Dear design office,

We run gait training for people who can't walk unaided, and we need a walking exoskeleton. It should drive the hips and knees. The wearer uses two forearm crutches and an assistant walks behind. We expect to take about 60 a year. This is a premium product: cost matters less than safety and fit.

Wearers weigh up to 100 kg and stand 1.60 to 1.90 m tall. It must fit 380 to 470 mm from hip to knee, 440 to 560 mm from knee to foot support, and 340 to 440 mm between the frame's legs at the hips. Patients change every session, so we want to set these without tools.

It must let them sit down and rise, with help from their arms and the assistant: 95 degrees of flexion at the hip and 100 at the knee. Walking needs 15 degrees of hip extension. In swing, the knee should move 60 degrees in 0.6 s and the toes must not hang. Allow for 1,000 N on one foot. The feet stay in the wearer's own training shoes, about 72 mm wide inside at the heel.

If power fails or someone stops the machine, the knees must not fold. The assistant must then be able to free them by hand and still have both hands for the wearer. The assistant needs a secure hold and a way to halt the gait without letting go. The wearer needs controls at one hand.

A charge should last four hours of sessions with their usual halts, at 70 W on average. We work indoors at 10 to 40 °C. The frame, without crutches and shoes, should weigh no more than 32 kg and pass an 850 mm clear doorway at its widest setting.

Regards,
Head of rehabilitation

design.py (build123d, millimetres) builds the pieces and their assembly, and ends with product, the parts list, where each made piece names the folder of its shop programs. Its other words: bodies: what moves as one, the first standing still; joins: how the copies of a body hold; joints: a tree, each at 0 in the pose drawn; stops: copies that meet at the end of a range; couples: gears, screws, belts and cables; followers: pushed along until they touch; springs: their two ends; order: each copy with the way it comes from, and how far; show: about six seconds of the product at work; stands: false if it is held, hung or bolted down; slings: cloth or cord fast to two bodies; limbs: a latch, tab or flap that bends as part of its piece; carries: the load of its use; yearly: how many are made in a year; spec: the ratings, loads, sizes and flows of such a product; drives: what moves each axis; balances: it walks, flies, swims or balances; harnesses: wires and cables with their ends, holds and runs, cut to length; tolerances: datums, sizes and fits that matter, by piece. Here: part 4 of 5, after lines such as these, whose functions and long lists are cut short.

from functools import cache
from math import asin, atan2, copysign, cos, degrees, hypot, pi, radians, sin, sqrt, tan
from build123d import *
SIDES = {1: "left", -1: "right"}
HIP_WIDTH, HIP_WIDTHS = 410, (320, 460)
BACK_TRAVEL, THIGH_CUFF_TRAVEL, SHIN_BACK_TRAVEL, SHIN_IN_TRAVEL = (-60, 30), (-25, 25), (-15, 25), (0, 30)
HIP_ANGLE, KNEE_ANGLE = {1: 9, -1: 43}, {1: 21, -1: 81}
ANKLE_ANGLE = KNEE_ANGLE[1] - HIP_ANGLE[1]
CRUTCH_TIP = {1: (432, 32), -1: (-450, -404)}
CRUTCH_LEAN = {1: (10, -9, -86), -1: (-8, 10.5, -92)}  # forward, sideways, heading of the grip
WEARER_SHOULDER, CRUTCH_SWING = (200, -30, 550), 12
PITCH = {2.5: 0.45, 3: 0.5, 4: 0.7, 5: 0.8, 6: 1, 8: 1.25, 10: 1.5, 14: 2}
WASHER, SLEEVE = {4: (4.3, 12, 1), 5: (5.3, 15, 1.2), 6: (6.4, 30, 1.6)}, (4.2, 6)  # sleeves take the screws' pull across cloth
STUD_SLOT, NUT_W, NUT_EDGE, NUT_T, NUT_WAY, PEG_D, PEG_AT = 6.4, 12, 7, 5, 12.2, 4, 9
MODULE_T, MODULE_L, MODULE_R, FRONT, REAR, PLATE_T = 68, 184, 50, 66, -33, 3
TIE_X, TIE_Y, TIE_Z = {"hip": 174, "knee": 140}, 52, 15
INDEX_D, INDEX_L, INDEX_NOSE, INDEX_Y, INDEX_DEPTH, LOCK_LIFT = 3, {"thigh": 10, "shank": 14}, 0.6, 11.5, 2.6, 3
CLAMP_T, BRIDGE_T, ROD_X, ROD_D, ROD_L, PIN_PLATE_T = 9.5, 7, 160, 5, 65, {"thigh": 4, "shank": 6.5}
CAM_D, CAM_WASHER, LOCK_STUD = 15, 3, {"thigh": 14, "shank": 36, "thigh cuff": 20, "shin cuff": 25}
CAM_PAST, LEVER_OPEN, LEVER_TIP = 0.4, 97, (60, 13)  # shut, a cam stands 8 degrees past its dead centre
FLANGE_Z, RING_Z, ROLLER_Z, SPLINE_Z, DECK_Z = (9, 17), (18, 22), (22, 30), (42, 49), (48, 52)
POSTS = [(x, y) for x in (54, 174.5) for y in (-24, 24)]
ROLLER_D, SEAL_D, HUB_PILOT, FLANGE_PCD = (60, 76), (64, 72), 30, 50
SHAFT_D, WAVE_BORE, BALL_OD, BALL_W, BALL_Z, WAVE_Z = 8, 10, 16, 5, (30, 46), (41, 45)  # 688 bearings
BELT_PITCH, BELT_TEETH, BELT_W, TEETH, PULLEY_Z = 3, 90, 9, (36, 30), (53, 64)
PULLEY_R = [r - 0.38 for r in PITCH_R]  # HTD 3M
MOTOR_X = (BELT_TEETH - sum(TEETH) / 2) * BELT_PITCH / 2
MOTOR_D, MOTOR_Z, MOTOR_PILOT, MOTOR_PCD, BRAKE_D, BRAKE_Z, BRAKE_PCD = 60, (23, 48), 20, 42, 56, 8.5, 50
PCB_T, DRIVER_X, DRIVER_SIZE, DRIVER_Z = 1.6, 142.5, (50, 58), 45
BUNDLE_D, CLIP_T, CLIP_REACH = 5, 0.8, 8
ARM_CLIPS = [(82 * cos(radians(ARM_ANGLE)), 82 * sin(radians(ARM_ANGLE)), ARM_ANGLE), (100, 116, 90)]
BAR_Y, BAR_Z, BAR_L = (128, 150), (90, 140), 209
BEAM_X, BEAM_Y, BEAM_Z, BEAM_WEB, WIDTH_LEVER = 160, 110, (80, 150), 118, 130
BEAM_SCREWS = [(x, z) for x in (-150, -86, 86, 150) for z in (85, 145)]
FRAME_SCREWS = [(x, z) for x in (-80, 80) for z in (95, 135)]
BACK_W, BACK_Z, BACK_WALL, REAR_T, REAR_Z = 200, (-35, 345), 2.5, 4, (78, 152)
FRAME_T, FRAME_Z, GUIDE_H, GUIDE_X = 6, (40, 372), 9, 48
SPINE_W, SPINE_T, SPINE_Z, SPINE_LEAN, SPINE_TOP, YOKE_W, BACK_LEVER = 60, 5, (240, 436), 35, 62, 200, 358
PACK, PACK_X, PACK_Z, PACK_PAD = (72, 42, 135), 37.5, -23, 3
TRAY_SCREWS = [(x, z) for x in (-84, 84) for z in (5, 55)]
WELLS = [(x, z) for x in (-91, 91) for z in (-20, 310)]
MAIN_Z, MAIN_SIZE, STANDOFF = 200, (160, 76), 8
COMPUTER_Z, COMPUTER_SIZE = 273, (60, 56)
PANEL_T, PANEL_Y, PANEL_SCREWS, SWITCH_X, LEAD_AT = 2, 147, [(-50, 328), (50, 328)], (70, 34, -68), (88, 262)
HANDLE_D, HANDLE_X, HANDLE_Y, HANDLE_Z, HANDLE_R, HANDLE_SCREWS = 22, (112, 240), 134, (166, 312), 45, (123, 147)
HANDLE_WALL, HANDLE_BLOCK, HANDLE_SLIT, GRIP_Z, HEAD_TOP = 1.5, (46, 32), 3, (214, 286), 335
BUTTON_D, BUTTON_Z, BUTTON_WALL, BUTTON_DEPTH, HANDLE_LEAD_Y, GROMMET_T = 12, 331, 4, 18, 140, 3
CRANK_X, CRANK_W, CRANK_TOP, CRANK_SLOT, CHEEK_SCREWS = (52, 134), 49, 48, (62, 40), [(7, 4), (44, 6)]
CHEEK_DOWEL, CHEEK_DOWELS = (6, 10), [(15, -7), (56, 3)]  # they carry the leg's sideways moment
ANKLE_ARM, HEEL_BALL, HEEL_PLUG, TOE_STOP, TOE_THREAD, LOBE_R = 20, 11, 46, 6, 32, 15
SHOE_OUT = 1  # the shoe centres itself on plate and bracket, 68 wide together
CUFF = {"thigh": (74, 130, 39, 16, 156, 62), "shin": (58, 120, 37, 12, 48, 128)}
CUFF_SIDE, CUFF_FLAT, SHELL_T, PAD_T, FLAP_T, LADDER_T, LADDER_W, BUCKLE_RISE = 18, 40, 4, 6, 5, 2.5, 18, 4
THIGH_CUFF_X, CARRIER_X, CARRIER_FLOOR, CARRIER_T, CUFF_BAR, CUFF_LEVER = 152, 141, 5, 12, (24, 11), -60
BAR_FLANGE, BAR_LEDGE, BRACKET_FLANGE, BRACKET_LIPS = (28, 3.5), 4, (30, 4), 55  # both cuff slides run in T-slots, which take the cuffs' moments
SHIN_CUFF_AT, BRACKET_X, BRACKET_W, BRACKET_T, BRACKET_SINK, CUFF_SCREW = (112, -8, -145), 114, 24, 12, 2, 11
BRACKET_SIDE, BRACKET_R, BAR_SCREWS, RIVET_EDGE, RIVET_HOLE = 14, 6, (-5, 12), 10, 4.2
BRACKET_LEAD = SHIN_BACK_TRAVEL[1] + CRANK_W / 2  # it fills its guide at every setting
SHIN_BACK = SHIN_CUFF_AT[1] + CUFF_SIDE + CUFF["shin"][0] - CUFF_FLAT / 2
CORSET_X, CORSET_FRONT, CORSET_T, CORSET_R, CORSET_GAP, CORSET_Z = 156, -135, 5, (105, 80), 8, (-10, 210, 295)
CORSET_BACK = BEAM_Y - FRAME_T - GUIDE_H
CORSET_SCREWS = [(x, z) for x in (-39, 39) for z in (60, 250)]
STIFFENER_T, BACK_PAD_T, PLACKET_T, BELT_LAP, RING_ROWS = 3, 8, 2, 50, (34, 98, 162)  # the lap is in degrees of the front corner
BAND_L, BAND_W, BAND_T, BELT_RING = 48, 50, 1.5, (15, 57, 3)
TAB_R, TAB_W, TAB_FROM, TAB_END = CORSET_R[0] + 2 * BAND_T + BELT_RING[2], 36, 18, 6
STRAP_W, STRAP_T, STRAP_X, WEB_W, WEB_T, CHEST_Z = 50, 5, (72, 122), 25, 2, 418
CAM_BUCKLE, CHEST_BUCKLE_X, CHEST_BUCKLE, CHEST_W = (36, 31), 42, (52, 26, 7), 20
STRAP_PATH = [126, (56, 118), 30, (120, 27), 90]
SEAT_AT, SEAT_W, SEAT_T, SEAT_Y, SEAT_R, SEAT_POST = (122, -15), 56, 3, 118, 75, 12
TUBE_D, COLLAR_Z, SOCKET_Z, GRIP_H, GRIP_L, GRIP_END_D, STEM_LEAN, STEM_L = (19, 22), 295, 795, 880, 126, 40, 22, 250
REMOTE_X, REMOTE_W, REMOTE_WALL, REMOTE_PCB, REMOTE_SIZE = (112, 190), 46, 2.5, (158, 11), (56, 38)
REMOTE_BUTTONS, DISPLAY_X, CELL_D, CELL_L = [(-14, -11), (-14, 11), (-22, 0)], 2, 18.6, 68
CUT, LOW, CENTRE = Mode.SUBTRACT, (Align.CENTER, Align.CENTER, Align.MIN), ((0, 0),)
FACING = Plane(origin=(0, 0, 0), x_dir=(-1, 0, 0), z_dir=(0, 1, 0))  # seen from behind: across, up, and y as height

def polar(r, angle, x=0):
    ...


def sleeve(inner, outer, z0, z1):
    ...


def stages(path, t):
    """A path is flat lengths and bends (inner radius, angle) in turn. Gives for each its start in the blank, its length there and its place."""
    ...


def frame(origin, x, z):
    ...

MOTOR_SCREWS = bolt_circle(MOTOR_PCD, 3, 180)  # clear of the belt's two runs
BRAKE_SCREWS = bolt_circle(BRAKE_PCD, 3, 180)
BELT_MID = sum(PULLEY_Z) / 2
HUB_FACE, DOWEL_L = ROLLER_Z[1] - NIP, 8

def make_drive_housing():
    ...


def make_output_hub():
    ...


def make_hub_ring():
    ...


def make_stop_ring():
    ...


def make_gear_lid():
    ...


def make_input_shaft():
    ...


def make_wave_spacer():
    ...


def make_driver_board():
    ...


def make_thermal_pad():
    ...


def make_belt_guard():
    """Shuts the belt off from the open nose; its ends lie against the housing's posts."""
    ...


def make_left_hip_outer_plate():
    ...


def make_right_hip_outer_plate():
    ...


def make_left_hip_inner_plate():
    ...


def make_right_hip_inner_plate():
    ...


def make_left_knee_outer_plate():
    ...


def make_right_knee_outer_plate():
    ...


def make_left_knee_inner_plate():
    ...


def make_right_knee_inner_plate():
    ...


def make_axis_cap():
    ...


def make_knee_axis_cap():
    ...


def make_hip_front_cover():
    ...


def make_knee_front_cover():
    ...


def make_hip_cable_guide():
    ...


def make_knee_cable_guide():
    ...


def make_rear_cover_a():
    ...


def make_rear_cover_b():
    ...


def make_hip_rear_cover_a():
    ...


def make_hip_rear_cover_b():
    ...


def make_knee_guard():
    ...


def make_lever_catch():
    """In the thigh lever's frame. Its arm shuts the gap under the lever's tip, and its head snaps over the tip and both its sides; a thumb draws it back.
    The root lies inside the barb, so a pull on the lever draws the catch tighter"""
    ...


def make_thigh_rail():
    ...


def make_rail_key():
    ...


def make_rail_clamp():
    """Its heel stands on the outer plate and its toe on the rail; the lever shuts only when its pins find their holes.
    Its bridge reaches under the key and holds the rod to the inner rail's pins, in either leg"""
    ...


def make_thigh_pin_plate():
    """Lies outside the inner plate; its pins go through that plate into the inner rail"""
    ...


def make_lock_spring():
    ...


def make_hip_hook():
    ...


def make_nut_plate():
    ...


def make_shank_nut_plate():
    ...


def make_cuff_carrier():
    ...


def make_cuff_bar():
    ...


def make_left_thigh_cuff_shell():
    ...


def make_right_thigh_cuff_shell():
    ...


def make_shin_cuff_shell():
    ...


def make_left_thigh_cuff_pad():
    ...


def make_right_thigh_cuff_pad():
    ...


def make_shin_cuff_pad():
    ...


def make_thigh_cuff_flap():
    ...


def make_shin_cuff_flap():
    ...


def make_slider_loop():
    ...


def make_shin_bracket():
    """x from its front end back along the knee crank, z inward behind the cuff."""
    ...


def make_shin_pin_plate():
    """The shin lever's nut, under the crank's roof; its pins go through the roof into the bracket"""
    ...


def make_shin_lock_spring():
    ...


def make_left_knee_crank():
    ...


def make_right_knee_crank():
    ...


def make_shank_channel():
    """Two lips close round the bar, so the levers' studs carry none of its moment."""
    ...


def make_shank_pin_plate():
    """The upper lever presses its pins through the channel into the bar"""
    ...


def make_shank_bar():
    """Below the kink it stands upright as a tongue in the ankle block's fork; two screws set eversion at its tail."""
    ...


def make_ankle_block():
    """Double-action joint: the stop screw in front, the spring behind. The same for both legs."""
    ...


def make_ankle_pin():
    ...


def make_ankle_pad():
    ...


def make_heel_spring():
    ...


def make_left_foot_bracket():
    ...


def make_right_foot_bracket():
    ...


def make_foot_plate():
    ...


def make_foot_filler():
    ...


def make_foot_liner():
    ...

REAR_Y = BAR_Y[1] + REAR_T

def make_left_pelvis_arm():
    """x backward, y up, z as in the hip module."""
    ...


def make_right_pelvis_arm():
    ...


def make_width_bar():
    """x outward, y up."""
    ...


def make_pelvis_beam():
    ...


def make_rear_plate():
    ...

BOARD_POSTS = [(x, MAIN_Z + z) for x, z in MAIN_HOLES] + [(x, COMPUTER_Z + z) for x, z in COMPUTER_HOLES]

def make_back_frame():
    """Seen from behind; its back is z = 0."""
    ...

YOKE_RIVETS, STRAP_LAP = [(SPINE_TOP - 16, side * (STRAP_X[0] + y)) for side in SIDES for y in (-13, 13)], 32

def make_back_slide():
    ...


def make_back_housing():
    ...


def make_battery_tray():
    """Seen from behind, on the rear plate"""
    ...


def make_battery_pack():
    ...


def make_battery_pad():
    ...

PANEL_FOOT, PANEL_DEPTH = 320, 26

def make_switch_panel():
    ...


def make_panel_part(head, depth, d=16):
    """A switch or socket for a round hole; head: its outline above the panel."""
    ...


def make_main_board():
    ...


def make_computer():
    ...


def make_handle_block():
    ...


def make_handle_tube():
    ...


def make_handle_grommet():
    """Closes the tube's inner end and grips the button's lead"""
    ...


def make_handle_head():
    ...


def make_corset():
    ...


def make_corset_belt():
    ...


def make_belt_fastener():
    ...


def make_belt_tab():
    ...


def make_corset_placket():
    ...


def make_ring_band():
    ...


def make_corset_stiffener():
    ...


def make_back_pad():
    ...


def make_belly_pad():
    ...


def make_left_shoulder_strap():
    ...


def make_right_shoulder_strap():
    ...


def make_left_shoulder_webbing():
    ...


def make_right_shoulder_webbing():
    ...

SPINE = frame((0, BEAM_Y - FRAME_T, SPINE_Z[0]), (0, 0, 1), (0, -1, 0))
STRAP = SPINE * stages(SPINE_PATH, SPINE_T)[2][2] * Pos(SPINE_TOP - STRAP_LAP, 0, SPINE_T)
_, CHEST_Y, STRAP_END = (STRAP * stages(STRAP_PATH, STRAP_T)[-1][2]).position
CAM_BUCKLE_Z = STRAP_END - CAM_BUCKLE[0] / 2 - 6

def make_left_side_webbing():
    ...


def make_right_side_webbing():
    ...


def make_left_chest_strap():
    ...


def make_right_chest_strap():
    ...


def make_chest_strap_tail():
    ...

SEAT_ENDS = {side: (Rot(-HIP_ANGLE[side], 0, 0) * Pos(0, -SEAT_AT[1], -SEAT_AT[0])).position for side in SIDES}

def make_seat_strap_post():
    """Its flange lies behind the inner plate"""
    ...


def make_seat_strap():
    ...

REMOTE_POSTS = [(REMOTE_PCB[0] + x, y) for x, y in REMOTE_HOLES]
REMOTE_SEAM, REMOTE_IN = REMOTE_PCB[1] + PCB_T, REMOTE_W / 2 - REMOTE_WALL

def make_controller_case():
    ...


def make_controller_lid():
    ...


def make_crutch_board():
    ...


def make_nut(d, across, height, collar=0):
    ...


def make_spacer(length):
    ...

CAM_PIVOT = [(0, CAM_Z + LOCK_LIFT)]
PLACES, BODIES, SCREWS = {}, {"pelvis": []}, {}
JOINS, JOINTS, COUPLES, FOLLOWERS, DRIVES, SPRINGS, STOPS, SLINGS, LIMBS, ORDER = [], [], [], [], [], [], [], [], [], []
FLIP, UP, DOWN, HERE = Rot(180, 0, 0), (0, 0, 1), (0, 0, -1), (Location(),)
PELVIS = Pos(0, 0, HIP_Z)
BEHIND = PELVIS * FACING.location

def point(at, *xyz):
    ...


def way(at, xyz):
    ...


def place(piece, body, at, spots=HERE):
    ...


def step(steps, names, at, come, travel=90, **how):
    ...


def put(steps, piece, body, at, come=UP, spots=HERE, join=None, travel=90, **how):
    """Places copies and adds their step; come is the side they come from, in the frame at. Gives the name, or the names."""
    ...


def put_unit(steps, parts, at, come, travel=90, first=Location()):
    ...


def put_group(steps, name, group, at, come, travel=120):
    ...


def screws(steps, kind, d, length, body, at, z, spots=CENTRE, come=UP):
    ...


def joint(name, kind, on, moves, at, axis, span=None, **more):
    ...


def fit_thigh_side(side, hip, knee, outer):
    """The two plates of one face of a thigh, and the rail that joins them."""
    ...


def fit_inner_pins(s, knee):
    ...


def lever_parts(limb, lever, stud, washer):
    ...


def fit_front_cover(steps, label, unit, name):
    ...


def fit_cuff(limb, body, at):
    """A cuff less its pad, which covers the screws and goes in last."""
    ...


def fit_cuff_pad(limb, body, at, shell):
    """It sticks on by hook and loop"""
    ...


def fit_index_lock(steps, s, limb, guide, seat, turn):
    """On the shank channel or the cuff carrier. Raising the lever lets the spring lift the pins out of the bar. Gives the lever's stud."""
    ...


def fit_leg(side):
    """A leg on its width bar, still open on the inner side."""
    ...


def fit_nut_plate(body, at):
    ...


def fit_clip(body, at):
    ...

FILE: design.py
def close_leg(side, leg):
    s, hip, knee = SIDES[side], leg["hip"], leg["knee"]
    post = hip["at"] * Pos(MOTOR_X - BRAKE_PCD / 2, 0, MOTOR_Z[0]) * FLIP
    put(ORDER, "Spacer M3x13", hip["body"], post)
    turn = Rot(0, 0, 90 - 90 * side)
    leg["clips"] = [fit_clip("pelvis", BEHIND * Pos(-side * LEAD_AT[0], LEAD_AT[1], BEAM_Y)),
                    *[fit_clip(f"{s} pelvis arm", leg["arm"] * Pos(x, side * y, FLANGE_Z[0]) * Rot(0, 0, side * a) * FLIP * turn) for x, y, a in ARM_CLIPS[::-1]],
                    fit_clip(hip["body"], post * turn * Rot(0, 0, 180) * Pos(0, -CLIP_REACH, 13))]
    for unit, name in ((hip, "hip"), (knee, "knee")):
        fit_front_cover(ORDER, s, unit, name)
    put_group(ORDER, f"{s} inner plates", fit_thigh_side(side, hip, knee, False), hip["at"], DOWN, 40)
    for unit in (hip, knee):
        screws(ORDER, "Countersunk", 4, 10, unit["body"], unit["at"], 0, POSTS, DOWN)
    fit_inner_pins(s, knee)


def dress_leg(side, leg):
    s, knee, shank = SIDES[side], leg["knee"], leg["shank"]
    body, slide = f"{s} thigh cuff", knee["carrier at"] * Pos(0, 0, -CARRIER_FLOOR)
    at = knee["at"] * frame((THIGH_CUFF_X, 0, -CARRIER_FLOOR - CUFF_BAR[1] - CUFF["thigh"][0]), UP, (-side, 0, 0))
    bar = put(ORDER, "Cuff bar", body, slide, (0, -1, 0), travel=120)
    fit_nut_plate(knee["body"], slide * Pos(0, CUFF_LEVER, -BAR_LEDGE - NUT_T) * Rot(0, 0, 90))
    fit_index_lock(ORDER, s, "thigh cuff", knee["body"], knee["at"] * Pos(CARRIER_X, side * CUFF_LEVER) * Rot(0, 0, 90), -90)
    steps, shell = fit_cuff("thigh", body, at)
    put_group(ORDER, body, steps, slide, DOWN, 40)
    screws(ORDER, "Button", 5, 12, body, slide, -CUFF_BAR[1] - SHELL_T, [(0, y) for y in BAR_SCREWS], DOWN)
    fit_cuff_pad("thigh", body, at, shell)
    joint(f"{s} thigh cuff setting", "slide", knee["body"], body, slide * Pos(0, CUFF_LEVER), (0, 1, 0), THIGH_CUFF_TRAVEL, holds_by=[knee["carrier"], bar],
          after={f"{body} lever": LEVER_OPEN})
    body, face = f"{s} shin cuff", HIP_WIDTH / 2 + CRANK_TOP - BRACKET_SINK + BRACKET_SIDE
    at, back = shank * Pos(side * SHIN_CUFF_AT[0], *SHIN_CUFF_AT[1:]) * Rot(0, 0, 180), shank * Pos(side * SHIN_CUFF_AT[0], SHIN_BACK, -BRACKET_X) * FACING.location
    bracket = put(ORDER, "Shin bracket", f"{s} shin bracket", shank * frame((side * face, -BRACKET_LEAD, -BRACKET_X), (0, 1, 0), (-side, 0, 0)), (1, 0, 0))
    ORDER[-1]["aside"] = {name: way(leg["crank"], (0, 0, -LOCK_LIFT)) for name in BODIES[f"{body} lock"]}  # without their lever the pins lie back
    stud = leg["crank"] * Pos(BRACKET_X, 0, face - HIP_WIDTH / 2)
    cam = stud * Rot(0, 0, 35 * side)
    lever, _, washer = put_unit(ORDER, lever_parts("shin cuff", f"{body} lever", f"{body} lock", f"{s} upper shank"), cam, UP)
    joint(f"{body} lever", "hinge", f"{body} lock", f"{body} lever", cam * Pos(0, *CAM_PIVOT[0]), (0, -1, 0), (0, LEVER_OPEN), holds_by=[lever, washer])
    FOLLOWERS.append({"joint": f"{body} lock", "between": [lever, washer], "toward": 1})
    (steps, shell), spots = fit_cuff("shin", body, at), [(-CUFF_SCREW, 0), (CUFF_SCREW, 0)]
    screws(steps, "Button", 5, 25, body, back, -SHELL_T, spots, DOWN)
    steps.insert(1, steps.pop())  # while the shell is still open
    put_group(ORDER, body, steps, back, DOWN, 40)
    washers = put(ORDER, "Large washer M5", body, back, UP, [Pos(x, y, BRACKET_T) for x, y in spots], travel=20)
    put(ORDER, "Lock nut M5", body, back, UP, [Pos(x, y, BRACKET_T + WASHER[5][2]) for x, y in spots], travel=20)
    fit_cuff_pad("shin", body, at, shell)
    joint(f"{s} shin cuff rearward", "slide", f"{s} upper shank", f"{s} shin bracket", stud, (0, side, 0), SHIN_BACK_TRAVEL, holds_by=[knee["link"], bracket],
          after={f"{body} lever": LEVER_OPEN})
    joint(f"{s} shin cuff inward", "slide", f"{s} shin bracket", body, back, (side, 0, 0), SHIN_IN_TRAVEL, holds_by=[washers[0], bracket])
    put(ORDER, f"{s.title()} shoe", f"{s} foot", leg["sole"] * Pos(side * SHOE_OUT, 0), in_place="opened")


def fit_back():
    """Frame, handles and electrics on the pelvis beam."""
    body, back = "pelvis", {}
    rear = put(ORDER, "Rear plate", body, BEHIND * Pos(0, 0, BAR_Y[1]))
    screws(ORDER, "Button", 5, 12, body, BEHIND, REAR_Y, BEAM_SCREWS)
    back["frame"] = put(ORDER, "Back frame", body, BEHIND * Pos(0, 0, BEAM_Y), DOWN)
    screws(ORDER, "Button", 6, 16, body, BEHIND, BEAM_Y - FRAME_T, FRAME_SCREWS, DOWN)
    for side in SIDES:
        root = PELVIS * Pos(side * HANDLE_X[0], HANDLE_Y, HANDLE_Z[0]) * Rot(0, 0, 90 - 90 * side)
        put(ORDER, "Handle block", body, root * Rot(90 - 90 * side, 0, 0), (0, 0, side))
        tube = put(ORDER, "Handle tube", body, root, (1, 0, 0))
        screws(ORDER, "Cap", 6, 40, body, root, HANDLE_BLOCK[1] / 2, [(x - HANDLE_X[0], 0) for x in HANDLE_SCREWS])
        put(ORDER, "Handle grommet", body, root * Plane.YZ.location, DOWN, join=(tube, "press"), travel=20)
        put(ORDER, "Handle grip", body, PELVIS * Pos(side * HANDLE_X[1], HANDLE_Y, GRIP_Z[0]), join=(tube, "press"), travel=120)
        steps, upright = [], PELVIS * Pos(side * HANDLE_X[1], HANDLE_Y)
        put(steps, "Handle head", body, upright * Pos(0, 0, GRIP_Z[1]), join=(tube, "glue"))
        put(steps, "Handle button", body, upright * Pos(0, 0, BUTTON_Z))
        put(steps, "Button nut", body, upright * Pos(0, 0, BUTTON_Z - BUTTON_WALL) * FLIP)
        put_group(ORDER, f"{SIDES[side]} handle head", steps, upright, UP)
    packs = [Pos(x, PACK_Z, REAR_Y) for x in (-PACK_X, PACK_X)]
    put(ORDER, "Battery pad", body, BEHIND, UP, packs, (rear, "glue"))
    back["packs"] = put(ORDER, "Battery pack", body, BEHIND * Pos(0, 0, PACK_PAD - 1), UP, packs)
    put(ORDER, "Battery tray", body, BEHIND * Pos(0, 0, REAR_Y))
    screws(ORDER, "Button", 4, 8, body, BEHIND, REAR_Y + 4, TRAY_SCREWS)
    put(ORDER, "Spacer M3x8", body, BEHIND, UP, [Pos(x, z, BEAM_Y) for x, z in BOARD_POSTS])
    put(ORDER, "Main board", body, BEHIND * Pos(0, MAIN_Z, BEAM_Y + STANDOFF), travel=40)
    put(ORDER, "Computer", body, BEHIND * Pos(0, COMPUTER_Z, BEAM_Y + STANDOFF))
    screws(ORDER, "Button", 3, 6, body, BEHIND, BEAM_Y + STANDOFF + PCB_T, BOARD_POSTS)
    put(ORDER, "Switch panel", body, PELVIS * frame((0, BEAM_Y, PANEL_FOOT), UP, (0, 1, 0)))
    screws(ORDER, "Button", 4, 8, body, BEHIND, BEAM_Y + PANEL_T, PANEL_SCREWS)
    for piece, x in zip(("Main switch", "Emergency stop button", "Charge socket"), SWITCH_X):
        put(ORDER, piece, body, PELVIS * Pos(x, PANEL_Y, BACK_Z[1]))
        back["last"] = put(ORDER, "Panel nut", body, PELVIS * Pos(x, PANEL_Y, BACK_Z[1] - PANEL_T) * FLIP, travel=40)
    return back


def fit_textiles(back, legs):
    body, slide = "pelvis", "back slide"
    spine = put(ORDER, "Back slide", slide, PELVIS * SPINE)
    fit_nut_plate(body, BEHIND * Pos(0, BACK_LEVER, BEAM_Y - FRAME_T - SPINE_T - NUT_T) * Rot(0, 0, -90))
    put(ORDER, "Cam lever M6x16", body, BEHIND * Pos(0, BACK_LEVER, BEAM_Y) * Rot(0, 0, 90))
    joint("back height", "slide", body, slide, PELVIS * Pos(0, BEAM_Y - FRAME_T, BACK_LEVER), UP, BACK_TRAVEL, holds_by=[back["frame"], spine])
    steps = []
    corset = put(steps, "Corset", body, PELVIS * frame((CORSET_GAP, CORSET_FRONT, 0), (1, 0, 0), (0, 1, 0)))
    # The placket hangs in the six belts alone; with one side's belts drawn out of their rings, the corset is open.
    bands = []
    for z in RING_ROWS:
        row = BEHIND * Pos(0, z, CORSET_FRONT) * FLIP
        rings = put(steps, "Belt ring", body, row, UP, [Pos(-side * (BAND_L + BELT_RING[0]) / 2, 0, BAND_T + BELT_RING[2] / 2) for side in SIDES])
        bands.append(put(steps, "Ring band", body, row * Pos(0.5, 0), in_place="threaded"))
        for side, ring in zip(SIDES, rings):
            seam = frame((side * (CORSET_X - CORSET_R[1] - 16), CORSET_BACK, z), (side, 0, 0), (0, 1, 0))
            lap = frame((side * (CORSET_X - CORSET_R[0] - 4), CORSET_FRONT - BAND_T - BELT_RING[2], z), (side, 0, 0), (0, 1, 0))
            belt = put(steps, "Corset belt", body, PELVIS * seam, join=(corset, "sew"), in_place="threaded")
            put(steps, "Belt fastener", body, PELVIS * lap, join=(belt, "sew"), in_place="threaded")
            JOINS.append([bands[-1], ring, "tie"])  # its other bar is captive in the belt's bight
            if z == RING_ROWS[0]:
                corner = Pos(side * (CORSET_X - CORSET_R[0]), CORSET_FRONT + CORSET_R[0], z) * Rot(0, 0, side * TAB_FROM)
                put(steps, "Belt tab", body, PELVIS * corner * frame((-side * TAB_END, -TAB_R - BAND_T, 0), (side, 0, 0), (0, 1, 0)), DOWN, join=(belt, "sew"))
    placket = put(steps, "Corset placket", body, BEHIND * Pos(0, 0, CORSET_FRONT - 2 * BAND_T - BELT_RING[2] - PLACKET_T), DOWN)
    JOINS.extend([placket, band, "sew"] for band in bands)
    put(steps, "Belly pad", body, BEHIND * Pos(0, 0, CORSET_FRONT + CORSET_T), join=(corset, "glue"))  # hook and loop
    put_group(ORDER, "corset", steps, BEHIND, DOWN, 300)
    inside = CORSET_BACK - CORSET_T - STIFFENER_T
    put(ORDER, "Spacer sleeve", body, BEHIND, DOWN, [Pos(x, z, CORSET_BACK - CORSET_T) for x, z in CORSET_SCREWS], travel=20)
    stiffener = put(ORDER, "Corset stiffener", body, BEHIND * Pos(0, 0, inside), path=[[0, -70, 0], [0, 0, 320]])
    screws(ORDER, "Countersunk", 4, 20, body, BEHIND, inside, CORSET_SCREWS, DOWN)
    put(ORDER, "Back pad", body, BEHIND * Pos(0, 0, inside - BACK_PAD_T), join=(stiffener, "glue"), path=[[0, -70, 0], [0, 0, 320]])  # hook and loop
    webs = []
    for side, s in SIDES.items():
        steps = []
        strap = put(steps, f"{s.title()} shoulder strap", slide, PELVIS * STRAP)
        webs.append(put(steps, f"{s.title()} shoulder webbing", slide, PELVIS * STRAP * Pos(STRAP_LAP + 1, 0, -WEB_T), (cos(radians(SPINE_LEAN)), 0, -sin(radians(SPINE_LEAN))),
                        join=(strap, "sew"), travel=330))
        buckle = put(steps, "Cam buckle", slide, PELVIS * frame((side * STRAP_X[1], CHEST_Y, CAM_BUCKLE_Z), DOWN, (0, -1, 0)), (1, 0, 0), join=(webs[-1], "clamp"), travel=130)
        crest = stages(STRAP_PATH, STRAP_T)[2][2] * Pos(STRAP_PATH[2] / 2, -side * STRAP_X[1], -WEB_T)
        put(steps, "Strap buckle", slide, PELVIS * STRAP * crest * FLIP, join=(webs[-1], "sew"))
        put_group(ORDER, f"{s} shoulder strap", steps, PELVIS, (0, -1, 1), 200)
        # The side webbing is sewn round the cam buckle's bar
        web = put(ORDER, f"{s.title()} side webbing", slide, PELVIS * frame((side * (STRAP_X[1] - 16), CHEST_Y + STRAP_T, 0), (side, 0, 0), (0, 1, 0)), join=(buckle, "sew"), in_place="tied")
        JOINS.append([web, corset, "sew"])
        SLINGS.append([web, slide, body])
    for piece, z in (("Large washer M5", STRAP_T), ("Yoke rivet", STRAP_T + WASHER[5][2])):
        put(ORDER, piece, slide, PELVIS * STRAP, UP, [Pos(x - SPINE_TOP + STRAP_LAP, y, z) for x, y in YOKE_RIVETS], travel=25)
    chest = BEHIND * Pos(0, CHEST_Z, CHEST_Y - 2 * WEB_T)
    halves = [put(ORDER, f"{s.title()} chest strap", slide, chest, DOWN, join=(web, "sew")) for s, web in zip(SIDES.values(), webs)]
    clasp = put_unit(ORDER, [("Chest buckle socket", slide), ("Chest buckle plug", slide)], chest * Pos(-CHEST_BUCKLE_X, 0) * FLIP, UP)
    JOINS.extend([half, part, "sew"] for half, part in zip(halves, clasp))  # each is looped round its bar, and the right one's end hangs as the tail
    put(ORDER, "Chest strap tail", slide, chest * Pos(0, 0, -WEB_T), DOWN, join=(halves[1], "sew"))
    seat = PELVIS * frame((HIP_WIDTH / 2, SEAT_ENDS[1].Y - SEAT_W / 2, (SEAT_ENDS[1].Z + SEAT_ENDS[-1].Z) / 2), (0, 1, 0), (-1, 0, 0))
    hips = [leg["hip"] for leg in legs.values()]
    SLINGS.append([put(ORDER, "Seat strap", hips[0]["body"], seat, (1, 0, 0), travel=200), *[hip["body"] for hip in hips]])
    for hip in hips:
        post = hip["at"] * Pos(SEAT_AT[0], hip["hand"] * SEAT_AT[1], -SEAT_T) * FLIP
        put(ORDER, "Large washer M6", hip["body"], post, travel=20)
        screws(ORDER, "Button", 6, 10, hip["body"], post, WASHER[6][2])


def fit_crutch(side):
    body, (forward, sideways, heading), steps = f"{SIDES[side]} crutch", CRUTCH_LEAN[side], []
    lean = Rot(forward, sideways, 0) * Rot(0, 0, heading)
    x, y, z = way(lean, UP)
    at = Pos(*CRUTCH_TIP[side], 18 * hypot(x, y) + 3 * (1 - z)) * lean  # on the rounded rim of its tip
    grip = at * Pos(0, 0, GRIP_H)
    names = [place(piece, body, at)[0] for piece in ("Crutch tip", "Crutch lower tube", "Crutch collar", "Crutch upper tube")]
    step(steps, names + place("Crutch handle", body, grip), at, UP)
    if side < 0:
        put(steps, "Crutch cell", body, grip * Pos(GRIP_L - CELL_L - 0.3, 0) * Rot(0, 90, 0))
        put(steps, "Controller case", body, grip, (1, 0, 0))
        screws(steps, "Tapping", 2.9, 9.5, body, grip, -REMOTE_W / 2, [(GRIP_L - 7, 0)], DOWN)
        put(steps, "Crutch board", body, grip * Pos(REMOTE_PCB[0], 0, REMOTE_PCB[1]))
        put(steps, "Controller lid", body, grip)
        screws(steps, "Tapping", 2.9, 13, body, grip, REMOTE_SEAM + 4, REMOTE_POSTS)
    put_group(ORDER, body, steps, PELVIS, (side, -1, 0), 300)
    joint(body, "turn-slide", "pelvis", body, PELVIS * Pos(side * WEARER_SHOULDER[0], *WEARER_SHOULDER[1:]), UP, loose=True, about=[-side, 0, 0],
          range={"slide": [0, 100], "turn": [0, CRUTCH_SWING]})  # nothing joins it to the pelvis: the wearer lifts it and swings it from the shoulder
    return grip


put(ORDER, "Pelvis beam", "pelvis", PELVIS)
BACK = fit_back()
LEGS = {side: fit_leg(side) for side in SIDES}
for side_, leg_ in LEGS.items():
    close_leg(side_, leg_)
put(ORDER, "Back housing", "pelvis", PELVIS, (0, 1, 0), travel=150)
for wells_, y_ in ((WELLS[::2], REAR_Y), (WELLS[1::2], BEAM_Y)):
    screws(ORDER, "Button", 4, 8, "pelvis", BEHIND, y_ + 4, wells_)
for side_, leg_ in LEGS.items():
    dress_leg(side_, leg_)
fit_textiles(BACK, LEGS)
GRIPS = {side: fit_crutch(side) for side in SIDES}


# ================================================================ Wiring
# BAT      25.55 V from two packs in parallel, a 12 A time-lag fuse each; charged at 29.4 V, 7 A through a 10 A fuse and two diodes.
# VM       BAT through a 30 A contactor, precharged, and a 12 A time-lag fuse for each leg: 3 A in walking, 15 A in rising,
#          30 A for a second. Every wire behind these fuses is AWG16, in PTFE (15 A without end) or silicone (21 A).
#          The 358 Wh last 5 hours in sessions with their halts (70 W on average), and 2.4 in walking without a halt.
# VB       VM through a 0.5 A resettable fuse on each driver, for the brake.
# VLOGIC   BAT through a 1 A fuse and the main switch; it makes 5 V (2 A) and 12 V (1 A) on the main board, and both on each driver.
# Each driver board feeds its motor (9 A, 19 A peak) through an MR30 plug (15 A, 30 A peak), reads its Hall sensors, encoder and thermistor and the joint's encoder,
# and at the knees switches the brake (0.3 A). The leg cable reaches the hip's board, the thigh cable goes on to the knee's.
# The stop button drops both contactors and takes ENABLE from every driver. Gates there cut the brake's coil at once and short
# the motor's windings, which holds the knee back until its brake has set and damps the hip; the logic stays on.
# A knob behind each knee frees its brake by hand, and stays where it is set. The button on either handle halts the gait under power.
# The control crutch runs on its own 3.63 V cell and talks to the computer by Bluetooth.
HARNESSES = []
COLOURS = ("red", "black", "yellow", "green", "blue", "white", "grey", "brown")


def wire_end(copy, by, at, xyz, out, row=(0, 1, 0), **more):
    return {"on": copy, "by": by, "at": point(at, *xyz), "out": way(at, out), "row": way(at, row), **more}


def lead(name, after, start, board, ref, length, at, through, nets, size, amps, colours=COLOURS):
    """The wires of one unit, pin for pin to a socket on a board."""
    HARNESSES.append({"name": name, "after": after, "ends": {"unit": start, "plug": {"board": board, "ref": ref}},
                      "runs": [["unit", length, *[point(at, *p) for p in through], "plug"]],
                      "wires": [[net, f"unit.{k + 1}", f"plug.{k + 1}", f"{size} {colours[k]}", amps] for k, net in enumerate(nets.split())]})
    return HARNESSES[-1]


def wire_drive(name, unit):
    at, driver, motor = unit["at"], unit["driver"], unit["motor"]
    lead(f"{name} motor", driver, wire_end(motor, "lead", at, (*polar(MOTOR_D / 2, -40, MOTOR_X), 27), (1, -0.4, -0.5)), driver, "J5",
         54, at, [(120, -20, 17), (124, -8, 14)], "PHASE_U PHASE_V PHASE_W", "AWG16 silicone", 9, ("red", "black", "white"))
    lead(f"{name} motor sensors", driver, wire_end(motor, "lead", at, (*polar(MOTOR_D / 2, -55, MOTOR_X), 36), (1, -0.3, 0), UP), driver, "J6",
         52, at, [(122, -28, 30), (128, -22, 25), (122, -15, 27)], "+5V GND HALL_1 HALL_2 HALL_3 ENC_A ENC_B NTC", "AWG28 PTFE", 0.03)
    lead(f"{name} encoder", driver, wire_end(unit["encoder"], "lead", at, (48.5, 7, 15), (1, 0.5, 0)), driver, "J7",
         111, at, [(68, 25, 18), (MOTOR_X, 30.5, 19), (108, 25, 19), (120, 15, 24)], "+3V3 GND SCK MISO CS", "AWG28 PTFE", 0.02)
    if "brake" in unit:
        lead(f"{name} brake", driver, wire_end(unit["brake"], "lead", at, (*polar(BRAKE_D / 2, 20, MOTOR_X), 12), (1, 0.3, 0)), driver, "J8",
             42, at, [(127, 21, 17)], "VB BRAKE", "AWG26 PTFE", 0.3)


def bus_end(key, body, board, power, signals, at, spot, along, lengths):
    """Where a bus cable's braid ends and its wires part to two sockets."""
    ends = {f"{key} power": {"board": board, "ref": power}, f"{key} bus": {"board": board, "ref": signals}}
    return ends, {key: {"body": body, "at": point(at, *spot), "along": way(at, along)}}, [[key, length, end] for length, end in zip(lengths, ends)]


def driver_end(key, unit, front, spot, along, lengths):
    sign = unit["hand"] * (1 if front else -1)
    return bus_end(key, unit["body"], unit["driver"], *(("J2", "J4") if sign > 0 else ("J1", "J3")), unit["at"], *[(x, sign * y, z) for x, y, z in (spot, along)], lengths)


def bus_cable(name, after, a, b, holds, via, supply, amps):
    power = [[net, f"a power.{pin}", f"b power.{pin}", f"AWG16 PTFE {colour}", amps] for pin, net, colour in ((1, "GND", "black"), (2, supply, "red"))]
    signals = [[net, f"a bus.{k + 1}", f"b bus.{k + 1}", f"AWG26 silicone {COLOURS[k + 2]}", 0.02 if k else 0.1] for k, net in enumerate(("VLOGIC", "ENABLE", "CAN_H", "CAN_L"))]
    HARNESSES.append({"name": name, "after": after, "ends": a[0] | b[0], "holds": a[1] | b[1] | holds,
                      "runs": [{"via": ["a", *via, "b"], "cover": "braid"}, *a[2], *b[2]], "wires": power + signals})  # CAN_H and CAN_L are twisted under the braid


def wire_leg(side, leg):
    s, hip, knee = SIDES[side].title(), leg["hip"], leg["knee"]
    after, ties = f"@{SIDES[side]} knee front", {}
    fore = lambda unit, x, y, z: point(unit["at"], x, unit["hand"] * y, z)
    for unit, name, z in ((hip, "hip", TIE_Z), (knee, "knee", -TIE_Z)):
        wire_drive(f"{s} {name}", unit)
        ties[f"{name} tie"] = {"tie": unit["guide"], "at": fore(unit, TIE_X[name], TIE_Y, MODULE_T / 2 + z), "along": way(unit["at"], (1, 0, 0))}
    clips = dict(zip(("frame clip", "upper clip", "lower clip", "hip clip"), leg["clips"]))
    bus_cable(f"{s} leg cable", after, bus_end("a", "pelvis", "Main board-1", *(("J3", "J5") if side > 0 else ("J4", "J6")), BEHIND, (-side * 52, 246, BEAM_Y + 40), (0, 1, -0.4), (38, 34)),
              driver_end("b", hip, False, (138, 6, 8), (1, 0, 0), (34, 48)), clips,
              [62, "frame clip", 228, "upper clip", 74, "lower clip", 144, "hip clip", 80], f"VM_{s[0]}>VM", 15)
    bus_cable(f"{s} thigh cable", after, driver_end("a", hip, True, (144, 28, 12), (-1, 1, 0.2), (40, 42)),
              driver_end("b", knee, True, (152, 30, 14), (0.2, -1, -0.1), (34, 32)), ties,
              [88, fore(hip, 132, 44, 30), "hip tie", 234, fore(knee, 90, TIE_Y, MODULE_T / 2), "knee tie", 29], "VM", 7.5)


def wire_handle(side, k):
    """Down the tube, past its two screws, through the grommet and into the back housing; the plug goes on after threading."""
    x, z, grip = HANDLE_X[1], HANDLE_Z[0], HANDLE_X[0] - GROMMET_T / 2
    start = wire_end(f"Handle button-{k}", "lead", PELVIS, (side * x, HANDLE_Y, BUTTON_Z - BUTTON_DEPTH), DOWN)
    through = [(x, HANDLE_Y, z + HANDLE_R), (x - 13, HANDLE_Y, z + 13), *[(v, HANDLE_LEAD_Y, z) for v in (x - HANDLE_R, *HANDLE_SCREWS[::-1])]]
    harness = lead(f"{SIDES[side].title()} handle lead", BACK["last"], start, "Main board-1", f"J{10 + k}", 255, PELVIS, [(side * a, b, c) for a, b, c in through],
                   f"HALT_{SIDES[side][0].upper()} GND", "AWG24", 0.01, ("black", "grey"))
    harness["holds"] = {"grommet": {"by": f"Handle grommet-{k}", "at": point(PELVIS, side * grip, HANDLE_Y, z), "along": [1, 0, 0]}}
    harness["runs"][0][-1:] = ["grommet", 80, point(PELVIS, side * 80, 148, 188), "plug"]
    harness["ends"]["plug"]["fitted_in_place"] = True


for k_, (side_, leg_) in enumerate(LEGS.items(), 1):
    wire_leg(side_, leg_)
    wire_handle(side_, k_)
for k_, (pack_, x_) in enumerate(zip(BACK["packs"], (-PACK_X, PACK_X))):
    lead(f"Battery lead {k_ + 1}", BACK["last"], wire_end(pack_, "lead", BEHIND, (x_, PACK_Z + PACK[2], 174), (0, 1, 0), (1, 0, 0)), "Main board-1", f"J{k_ + 1}",
         84, BEHIND, [(x_, 150, 174), (x_, 170, 162)], "GND PACK_" + "LR"[k_], "AWG16 silicone", 15, ("black", "red"))
for (piece_, ref_, *wires_), x_ in zip((("Main switch", "J8", "TO_SWITCH FROM_SWITCH", "AWG24", 0.6), ("Emergency stop button", "J9", "+12V COIL +5V ENABLE", "AWG24", 0.1),
                                        ("Charge socket", "J7", "CHARGE GND", "AWG18 silicone", 7)), SWITCH_X):
    lead(piece_ + " lead", BACK["last"], wire_end(piece_ + "-1", "solder", BEHIND, (-x_, BACK_Z[1] - PANEL_DEPTH, PANEL_Y), (0, -1, 0), (1, 0, 0), pitch=3.5),
         "Main board-1", ref_, 112, BEHIND, [(-0.75 * x_, 260, BEAM_Y + 44)], *wires_)
lead("Computer lead", BACK["last"], wire_end("Computer-1", "JST PH 4", BEHIND, (0, COMPUTER_Z - 23.5, BEAM_Y + STANDOFF + 7.6), UP, (1, 0, 0)), "Main board-1", "J10",
     55, BEHIND, [(6, 239, BEAM_Y + 37)], "+5V UART_TX UART_RX GND", "AWG24", 0.6, ("red", "yellow", "green", "black"))
lead("Cell lead", "Controller case-1", wire_end("Crutch cell-1", "lead", GRIPS[-1], (GRIP_L - 0.3, 0, 0), (1, 0, 0)), "Crutch board-1", "BT1",
     80, GRIPS[-1], [(148, -6, -14), (164, 0, -10), (152, 3, -3)], "CELL GND NTC", "AWG26", 0.25)

# ================================================================ Parts list
GREY, DARK, BLACK, CLOTH = "#56555b paint", "#2e2d33 paint", "black plastic", "#1b1b1d plastic"
GREY_ANODISED, DARK_ANODISED = "#56555b anodised", "#2e2d33 anodised"
AL7075, AL6061, AL5052, HARD = "aluminium 7075-T6", "aluminium 6061-T6", "aluminium 5052-H32", "bearing steel 100Cr6"
STANDARD = {"Cap": "ISO4762 M", "Button": "ISO7380 M", "Countersunk": "ISO10642 M", "Set": "ISO4026 M", "Tapping": "TAPPING "}
REDUCER = "strain wave reducer, component set CSD-25-100"
ROLLER = "crossed roller bearing RA6008, 60 x 76 x 8"
MOTOR = "flat brushless motor 60 mm, 24 V 200 W, 0.5 N m, with Hall sensors and encoder"
BRAKE = "spring-applied brake 56 mm with latching hand release, 24 V 7 W, 1.3 N m"
LOCK_LEVER = {limb: f"adjustable quick-release cam lever with screw M6 x {n}, {LOCK_LIFT} mm stroke" for limb, n in LOCK_STUD.items()}
CLASP = f"side-release buckle, {CHEST_W} mm"
CRUTCH = "forearm crutch, 740 to 940 mm in ten settings"


def made(material, finish, *names, **more):
    return {n: {"folder": n.lower().replace(" ", "_"), "material": material, "finish": finish, **more} for n in names}


def bought(what, material, finish, grams, *threads, **more):
    return {"bought": what, "material": material, "finish": finish, "grams": grams, **({"threads": sum(threads, [])} if threads else {}), **more}


def thread(d, z0, z1, spots=CENTRE, male=False, pitch=None):
    return [{"male": male, "d": d, "pitch": pitch or PITCH[d], "from": [x, y, z0], "to": [x, y, z1]} for x, y in spots]


def pulley(k):
    return bought(f"timing pulley HTD 3M, {TEETH[k]} teeth, bore 8", AL6061, "aluminium", 22 - 6 * k,
                  [{"male": False, "d": 3, "pitch": 0.5, "from": [0, PULLEY_R[k] - 1.3, BELT_MID], "to": [0, SHAFT_D / 2, BELT_MID]}])


PIECES = {
    **made(AL7075, DARK_ANODISED, "Drive housing", "Gear lid", "Cuff carrier", "Cuff bar", "Rail clamp", "Thigh pin plate", "Shank pin plate"),
    **made(AL7075, GREY, *[f"{s.title()} {n}" for s in SIDES.values() for n in ("hip outer plate", "hip inner plate", "knee outer plate", "knee inner plate", "pelvis arm", "knee crank")]),
    **made(AL7075, GREY_ANODISED, "Width bar", "Pelvis beam", "Shank channel", "Shank bar", "Ankle block", "Shin bracket"),
    **made("alloy steel 42CrMo4", "blackened steel", "Output hub", "Input shaft", "Stop ring", "Hub ring"),
    **made("spring steel", "blackened steel", "Wave spacer"),
    **made("wear steel 450 HB", "blackened steel", "Thigh rail"),
    **made(HARD, "steel", "Ankle pin"),
    **made("steel C45", "blackened steel", "Nut plate", "Shank nut plate", "Shin pin plate"),
    **made("brass C360", "brass", "Rail key"),
    **made(AL6061, "aluminium", "Axis cap", "Knee axis cap"),
    **made(AL6061, DARK_ANODISED, "Hip hook", "Rear plate", "Back frame", "Handle block", "Left thigh cuff shell", "Right thigh cuff shell", "Shin cuff shell", "Corset stiffener"),
    **made(AL5052, GREY, "Hip front cover", "Knee front cover"),
    **made(AL5052, DARK_ANODISED, "Rear cover A", "Rear cover B", "Hip rear cover A", "Hip rear cover B", "Back slide", "Switch panel"),
    **made("stainless steel 420", "blackened steel", "Left foot bracket", "Right foot bracket"),
    **made(AL7075, DARK_ANODISED, "Foot plate"),
    **made("stainless steel 303", "stainless steel", "Seat strap post"),
    **made("spring steel", "steel", "Heel spring", "Lock spring", "Shin lock spring"),
    **made("mild steel S235", DARK, "Handle tube"),
    **made("PA12", "#46464d plastic", "Back housing"),

    **made("PA12", BLACK, "Hip cable guide", "Knee cable guide", "Belt guard", "Lever catch", "Battery tray", "Handle head", "Controller case", "Controller lid"),
    **made("cork", "cork", "Foot filler"),
    **made("rubber CR", "black rubber", "Knee guard"),
    **made("foam", CLOTH, "Left thigh cuff pad", "Right thigh cuff pad", "Shin cuff pad", "Ankle pad", "Foot liner", "Battery pad", "Back pad", "Belly pad"),
    **made("silicone", "#8fa6b8 plastic", "Thermal pad"),
    **made("fabric", CLOTH, "Thigh cuff flap", "Shin cuff flap", "Corset", "Corset belt", "Belt fastener", "Belt tab", "Corset placket", "Ring band", "Slider loop", "Chest strap tail", "Seat strap",
           "Left chest strap", "Right chest strap", "Left side webbing", "Right side webbing", "Left shoulder webbing", "Right shoulder webbing"),
    **made("fabric", "#5d5e62 plastic", "Left shoulder strap", "Right shoulder strap"),
    **made("FR4", "green plastic", "Driver board", "Main board", "Crutch board"),
    "Circular spline": bought(REDUCER, "steel", "steel", 115),
    "Flexspline": bought(REDUCER, "steel", "steel", 45),
    "Wave generator": bought(REDUCER, "steel", "steel", 80),
    "Roller bearing outer ring": bought(ROLLER, "steel", "steel", 50),
    "Roller bearing inner ring": bought(ROLLER, "steel", "steel", 40),
    "Ball bearing outer ring": {"bought": "BEARING 688"},
    "Ball bearing inner ring": {"bought": "BEARING 688"},
    "Motor stator": bought(MOTOR, "steel", "black paint", 215, thread(3, MOTOR_Z[1], MOTOR_Z[1] - 6, MOTOR_SCREWS), thread(3, MOTOR_Z[0], MOTOR_Z[0] + 7, BRAKE_SCREWS)),
    "Motor rotor": bought(MOTOR, "steel", "steel", 125),
    "Brake magnet": bought(BRAKE, "steel", "zinc steel", 140),
    "Brake disc": bought(BRAKE, "steel", "steel", 20),
    "Brake release": bought(BRAKE, "steel", "black paint", 20),
    "Gear pulley": pulley(0),
    "Motor pulley": pulley(1),
    "Timing belt": bought("timing belt HTD 270-3M-9, 3 mm pitch", "rubber", "black rubber", 6),
    "Lip seal": bought("lip seal 64 x 72 x 4", "rubber NBR", "black rubber", 5),
    "Lid O-ring": {"bought": "ORING 70x1"},
    "Stop pin": bought("hardened dowel pin ISO 8734 6 m6 x 20", HARD, "steel", 4.4),
    "Stop buffer": bought("polyurethane buffer sleeve 5.8 x 10 x 6.5", "TPU", "black rubber", 0.5),
    "Encoder head": bought("absolute magnetic encoder head, 14 bit, 3.3 V", "PBT-GF30", BLACK, 4),
    "Encoder scale": bought("magnetic arc scale for the encoder", "steel", "blackened steel", 4),
    "Hub dowel": {"bought": f"ISO2338 {PEG_D}x{DOWEL_L}"},
    "Cheek dowel": bought("hardened dowel pin {} m6 x {}".format(*CHEEK_DOWEL), HARD, "steel", 2.2),
    "Knuckle pin": bought("hardened dowel pin ISO 8734 6 m6 x 26", HARD, "steel", 5.8),
    "Ankle bush": bought("steel-backed PTFE flanged plain bush 10 x 12 x 8", "steel", "steel", 3),
    "Inner ankle bush": bought("steel-backed PTFE plain bush 10 x 12 x 7", "steel", "steel", 1.9),
    "Ankle circlip": bought("circlip DIN 471 10 x 1", "spring steel", "blackened steel", 0.4, flexible=True),
    "Thrust washer": bought("steel-backed PTFE thrust washer 10 x 24 x 1", "steel", "steel", 2.8),
    "Heel ball": {"bought": f"BALL {HEEL_BALL}"},
    "Heel plug": bought("socket set screw DIN 913 M14 x 12, with locking patch", "steel", "blackened steel", 11, thread(14, 0, -12, male=True)),
    "Tilt washer": bought("hardened washer ISO 7089 10, 300 HV", "steel", "blackened steel", 3.6),
    "Lock nut M5": {"bought": "ISO7040 M5"},
    "Lock nut M6": {"bought": "ISO7040 M6"},
    **{name: bought(f"hardened dowel pin {INDEX_D} m6 x {n} with a tapered nose", HARD, "steel", n / 18) for name, n in zip(("Index pin", "Shank index pin"), INDEX_L.values())},
    "Lock rod": bought(f"hardened dowel pin {ROD_D} m6 x {ROD_L}, one end tapped M3", HARD, "steel", 9.6, thread(3, 0, 8)),
    **{f"{limb.capitalize()} lever": bought(what, "zinc", "black paint", 36) for limb, what in LOCK_LEVER.items()},
    **{f"{limb.capitalize()} lever stud": bought(what, "steel", "zinc steel", 9, thread(6, 0, -LOCK_STUD[limb], male=True)) for limb, what in LOCK_LEVER.items()},
    **{f"{limb.capitalize()} lever washer": bought(what, "acetal (POM)", BLACK, 1) for limb, what in LOCK_LEVER.items()},
    "Guide pin": {"bought": "ISO2338 4x12"},
    **{f"Large washer M{d}": bought(f"large washer {inner} x {outer} x {t}", "steel", "blackened steel", round(outer ** 2 * t / 175, 1)) for d, (inner, outer, t) in WASHER.items()},
    "Spacer sleeve": bought(f"spacer sleeve {SLEEVE[0]} x {SLEEVE[1]} x {FLAP_T}", "brass", "nickel", 0.6),
    "Button nut": bought("panel nut M12 x 0.75", "brass", "nickel", 1, thread(BUTTON_D, 0, 2, pitch=0.75)),
    "Panel nut": bought("panel nut M16 x 1", "brass", "nickel", 3, thread(16, 0, 3, pitch=1)),
    "Flap rivet": {"bought": f"RIVET 4x{WASHER[4][2] + FLAP_T + SHELL_T}"},
    "Strap rivet": {"bought": f"RIVET 4x{LADDER_T + SHELL_T}"},
    "Yoke rivet": {"bought": f"RIVET 5x{WASHER[5][2] + STRAP_T + SPINE_T}"},
    **{f"Cam lever M6x{n}": bought(f"adjustable quick-release cam lever with screw M6 x {n}", "zinc", "black paint", 45, thread(6, 0, -n, male=True)) for n in (16, 30)},
    **{f"Spacer M3x{n}": bought(f"hexagon spacer M3 x {n}, male and female", "brass", "brass", n / 5, thread(3, 0, -5, male=True), thread(3, n, n - 6.5)) for n in (8, 13)},
    "Ratchet buckle": bought("ratchet buckle for an 18 mm ladder strap", AL6061, "aluminium", 26, thread(4, 0, BUCKLE_RISE)),
    **{f"{limb.title()} ladder strap": bought(f"moulded saw-tooth ladder strap, 18 mm, cut for the {limb}", "TPU", BLACK, 10) for limb in CUFF},
    "Flap slider": bought("curved steel webbing slider, 15 mm", "steel", "nickel", 5),
    "Cam buckle": bought("cam buckle clip for 25 mm webbing", "acetal (POM)", BLACK, 11),
    "Chest buckle socket": bought(CLASP, "acetal (POM)", BLACK, 4),
    "Chest buckle plug": bought(CLASP, "acetal (POM)", BLACK, 3),
    "Strap buckle": bought("webbing buckle, 25 mm", "acetal (POM)", BLACK, 5),
    "Belt ring": bought("rectangular steel ring for 50 mm webbing", "steel", "nickel", 4),
    "Cable clip": bought("nylon P-clip for a 5 mm cable", "PA6", BLACK, 0.4),
    "Handle grommet": bought("rubber cable grommet for a 19 mm hole", "rubber", "black rubber", 2),
    "Handle grip": bought("rubber grip for 22 mm tube", "rubber", "black rubber", 22),
    "Battery pack": bought("lithium-ion battery pack 25.55 V 7 Ah with protection board and thermistor", "PVC", "#2f62b5 plastic", 760),
    "Computer": bought("single-board computer with Wi-Fi and Bluetooth, 5 V 3 W", "FR4", "green plastic", 35),
    "Emergency stop button": bought("latching emergency stop button, two NC contacts, 30 V 3 A", "PA6", "#c8201c plastic", 25, thread(16, 0, -10, male=True, pitch=1)),
    "Handle button": bought("momentary push button with leads, 36 V 2 A", AL6061, "black paint", 6, thread(BUTTON_D, 0, -10, male=True, pitch=0.75)),
    "Main switch": bought("latching push switch, 36 V 3 A", "stainless steel 303", "stainless steel", 18, thread(16, 0, -10, male=True, pitch=1)),
    "Charge socket": bought("two-pole panel socket GX16, 30 V 7 A", "zinc", "nickel", 14, thread(16, 0, -10, male=True, pitch=1)),
    "Crutch tip": bought(CRUTCH, "rubber", "#6f716b plastic", 50),
    "Crutch lower tube": bought(CRUTCH, AL6061, "aluminium", 90),
    "Crutch collar": bought(CRUTCH, "PA6", "#8b8e90 plastic", 5),
    "Crutch upper tube": bought(CRUTCH, AL6061, "aluminium", 140),
    "Crutch handle": bought(CRUTCH, "PA6", "#2456c4 plastic", 330),
    "Crutch cell": bought("protected lithium-ion cell 18650 with thermistor and lead, 3.63 V 2.6 Ah", "steel", "#2f62b5 plastic", 48),
    **{f"{s.title()} shoe": bought(f"wearer's {s} training shoe with instep strap", "fabric", "#222224 plastic", 300, prop=True) for s in SIDES.values()},
    **{name: {"bought": f"{STANDARD[kind]}{d}x{length}"} for name, (kind, d, length) in SCREWS.items()},
    "Button screw M6x16, thread lock": {"bought": "ISO7380 M6x16", "finish": "zinc steel"},  # the rails' bolts are bright
}


def copies(name, piece):
    return [at * piece for at in PLACES[name]]


def gait(hips, knees, ankles, lifts, swings, seconds):
    axes = ("hip", hips, HIP_ANGLE), ("knee", knees, KNEE_ANGLE), ("ankle", ankles, dict.fromkeys(SIDES, ANKLE_ANGLE))
    angles = {f"{SIDES[side]} {name}": a - drawn[side] for name, pair, drawn in axes for side, a in zip(SIDES, pair)}
    for s, lift, swing in zip(SIDES.values(), lifts, swings):
        angles.update({f"{s} crutch.slide": lift, f"{s} crutch.turn": swing * CRUTCH_SWING})
    return {"move": angles, "seconds": seconds}


if __name__ == "__main__":
    assembly = Compound(children=[
        *copies("Pelvis beam", make_pelvis_beam()),  # Pelvis beam
        *copies("Rear plate", make_rear_plate()),  # Rear plate
        *copies("Back frame", make_back_frame()),  # Back frame
        *copies("Handle block", make_handle_block()),  # Handle block
        *copies("Handle tube", make_handle_tube()),  # Handle tube
        *copies("Handle head", make_handle_head()),  # Handle head
        *copies("Battery pad", make_battery_pad()),  # Battery pad
        *copies("Battery tray", make_battery_tray()),  # Battery tray
        *copies("Main board", make_main_board()),  # Main board
        *copies("Switch panel", make_switch_panel()),  # Switch panel
        *copies("Drive housing", make_drive_housing()),  # Drive housing
        *copies("Stop ring", make_stop_ring()),  # Stop ring
        *copies("Output hub", make_output_hub()),  # Output hub
        *copies("Hub ring", make_hub_ring()),  # Hub ring
        *copies("Input shaft", make_input_shaft()),  # Input shaft
        *copies("Wave spacer", make_wave_spacer()),  # Wave spacer
        *copies("Gear lid", make_gear_lid()),  # Gear lid
        *copies("Thermal pad", make_thermal_pad()),  # Thermal pad
        *copies("Driver board", make_driver_board()),  # Driver board
        *copies("Left pelvis arm", make_left_pelvis_arm()),  # Left pelvis arm
        *copies("Left knee crank", make_left_knee_crank()),  # Left knee crank
        *copies("Left hip outer plate", make_left_hip_outer_plate()),  # Left hip outer plate
        *copies("Axis cap", make_axis_cap()),  # Axis cap
        *copies("Knee axis cap", make_knee_axis_cap()),  # Knee axis cap
        *copies("Belt guard", make_belt_guard()),  # Belt guard
        *copies("Thigh rail", make_thigh_rail()),  # Thigh rail
        *copies("Hip hook", make_hip_hook()),  # Hip hook
        *copies("Left knee outer plate", make_left_knee_outer_plate()),  # Left knee outer plate
        *copies("Rail key", make_rail_key()),  # Rail key
        *copies("Rail clamp", make_rail_clamp()),  # Rail clamp
        *copies("Lock spring", make_lock_spring()),  # Lock spring
        *copies("Rear cover B", make_rear_cover_b()),  # Rear cover B
        *copies("Rear cover A", make_rear_cover_a()),  # Rear cover A
        *copies("Hip rear cover A", make_hip_rear_cover_a()),  # Hip rear cover A
        *copies("Hip rear cover B", make_hip_rear_cover_b()),  # Hip rear cover B
        *copies("Knee guard", make_knee_guard()),  # Knee guard
        *copies("Lever catch", make_lever_catch()),  # Lever catch
        *copies("Shin pin plate", make_shin_pin_plate()),  # Shin pin plate
        *copies("Shin lock spring", make_shin_lock_spring()),  # Shin lock spring
        *copies("Ankle pin", make_ankle_pin()),  # Ankle pin
        *copies("Width bar", make_width_bar()),  # Width bar
        *copies("Shank channel", make_shank_channel()),  # Shank channel
        *copies("Shank bar", make_shank_bar()),  # Shank bar
        *copies("Shank nut plate", make_shank_nut_plate()),  # Shank nut plate
        *copies("Shank pin plate", make_shank_pin_plate()),  # Shank pin plate
        *copies("Ankle block", make_ankle_block()),  # Ankle block
        *copies("Left foot bracket", make_left_foot_bracket()),  # Left foot bracket
        *copies("Heel spring", make_heel_spring()),  # Heel spring
        *copies("Foot plate", make_foot_plate()),  # Foot plate
        *copies("Foot filler", make_foot_filler()),  # Foot filler
        *copies("Foot liner", make_foot_liner()),  # Foot liner
        *copies("Ankle pad", make_ankle_pad()),  # Ankle pad
        *copies("Right pelvis arm", make_right_pelvis_arm()),  # Right pelvis arm
        *copies("Right knee crank", make_right_knee_crank()),  # Right knee crank
        *copies("Right hip outer plate", make_right_hip_outer_plate()),  # Right hip outer plate
        *copies("Right knee outer plate", make_right_knee_outer_plate()),  # Right knee outer plate
        *copies("Right foot bracket", make_right_foot_bracket()),  # Right foot bracket
        *copies("Hip front cover", make_hip_front_cover()),  # Hip front cover
        *copies("Hip cable guide", make_hip_cable_guide()),  # Hip cable guide
        *copies("Knee front cover", make_knee_front_cover()),  # Knee front cover
        *copies("Knee cable guide", make_knee_cable_guide()),  # Knee cable guide
        *copies("Left hip inner plate", make_left_hip_inner_plate()),  # Left hip inner plate
        *copies("Seat strap post", make_seat_strap_post()),  # Seat strap post
        *copies("Left knee inner plate", make_left_knee_inner_plate()),  # Left knee inner plate
        *copies("Cuff carrier", make_cuff_carrier()),  # Cuff carrier
        *copies("Thigh pin plate", make_thigh_pin_plate()),  # Thigh pin plate
        *copies("Right hip inner plate", make_right_hip_inner_plate()),  # Right hip inner plate
        *copies("Right knee inner plate", make_right_knee_inner_plate()),  # Right knee inner plate
        *copies("Back housing", make_back_housing()),  # Back housing
        *copies("Cuff bar", make_cuff_bar()),  # Cuff bar
        *copies("Nut plate", make_nut_plate()),  # Nut plate
        *copies("Left thigh cuff shell", make_left_thigh_cuff_shell()),  # Left thigh cuff shell
        *copies("Thigh cuff flap", make_thigh_cuff_flap()),  # Thigh cuff flap
        *copies("Slider loop", make_slider_loop()),  # Slider loop
        *copies("Left thigh cuff pad", make_left_thigh_cuff_pad()),  # Left thigh cuff pad
        *copies("Shin bracket", make_shin_bracket()),  # Shin bracket
        *copies("Shin cuff shell", make_shin_cuff_shell()),  # Shin cuff shell
        *copies("Shin cuff flap", make_shin_cuff_flap()),  # Shin cuff flap
        *copies("Shin cuff pad", make_shin_cuff_pad()),  # Shin cuff pad
        *copies("Right thigh cuff shell", make_right_thigh_cuff_shell()),  # Right thigh cuff shell
        *copies("Right thigh cuff pad", make_right_thigh_cuff_pad()),  # Right thigh cuff pad
        *copies("Back slide", make_back_slide()),  # Back slide
        *copies("Corset", make_corset()),  # Corset
        *copies("Ring band", make_ring_band()),  # Ring band
        *copies("Corset belt", make_corset_belt()),  # Corset belt
        *copies("Belt fastener", make_belt_fastener()),  # Belt fastener
        *copies("Belt tab", make_belt_tab()),  # Belt tab
        *copies("Corset placket", make_corset_placket()),  # Corset placket
        *copies("Belly pad", make_belly_pad()),  # Belly pad
        *copies("Corset stiffener", make_corset_stiffener()),  # Corset stiffener
        *copies("Back pad", make_back_pad()),  # Back pad
        *copies("Left shoulder strap", make_left_shoulder_strap()),  # Left shoulder strap
        *copies("Left shoulder webbing", make_left_shoulder_webbing()),  # Left shoulder webbing
        *copies("Left side webbing", make_left_side_webbing()),  # Left side webbing
        *copies("Right shoulder strap", make_right_shoulder_strap()),  # Right shoulder strap
        *copies("Right shoulder webbing", make_right_shoulder_webbing()),  # Right shoulder webbing
        *copies("Right side webbing", make_right_side_webbing()),  # Right side webbing
        *copies("Left chest strap", make_left_chest_strap()),  # Left chest strap
        *copies("Right chest strap", make_right_chest_strap()),  # Right chest strap
        *copies("Chest strap tail", make_chest_strap_tail()),  # Chest strap tail
        *copies("Seat strap", make_seat_strap()),  # Seat strap
        *copies("Controller case", make_controller_case()),  # Controller case
        *copies("Crutch board", make_crutch_board()),  # Crutch board
        *copies("Controller lid", make_controller_lid()),  # Controller lid
        *copies("Handle grommet", make_handle_grommet()),  # Handle grommet
        *copies("Handle grip", sleeve(HANDLE_D - 0.8, 29, 0, GRIP_Z[1] - GRIP_Z[0])),  # Handle grip
        *copies("Handle button", make_panel_part([(14, 0), (14, 1.5), (9, 1.5), (9, 3.5), (0, 3.5)], BUTTON_DEPTH, BUTTON_D)),  # Handle button
        *copies("Button nut", make_nut(BUTTON_D, 14, 2)),  # Button nut
        *copies("Battery pack", make_battery_pack()),  # Battery pack
        *copies("Spacer M3x8", make_spacer(8)),  # Spacer M3x8
        *copies("Computer", make_computer()),  # Computer
        *copies("Main switch", make_panel_part([(19, 0), (19, 2), (13, 2), (13, 5), (0, 5)], PANEL_DEPTH)),  # Main switch
        *copies("Panel nut", make_nut(16, 19, 3)),  # Panel nut
        *copies("Emergency stop button", make_panel_part([(20, 0), (20, 10), (30, 12), (30, 20, 4), (0, 21)], PANEL_DEPTH)),  # Emergency stop button
        *copies("Charge socket", make_panel_part([(19, 0), (19, 2), (16, 2), (16, 7), (13, 7), (13, -3), (0, -3)], PANEL_DEPTH)),  # Charge socket
        *copies("Roller bearing outer ring", sleeve(sum(ROLLER_D) / 2 + 0.1, ROLLER_D[1], *ROLLER_Z)),  # Roller bearing outer ring
        *copies("Roller bearing inner ring", sleeve(ROLLER_D[0], sum(ROLLER_D) / 2, *ROLLER_Z)),  # Roller bearing inner ring
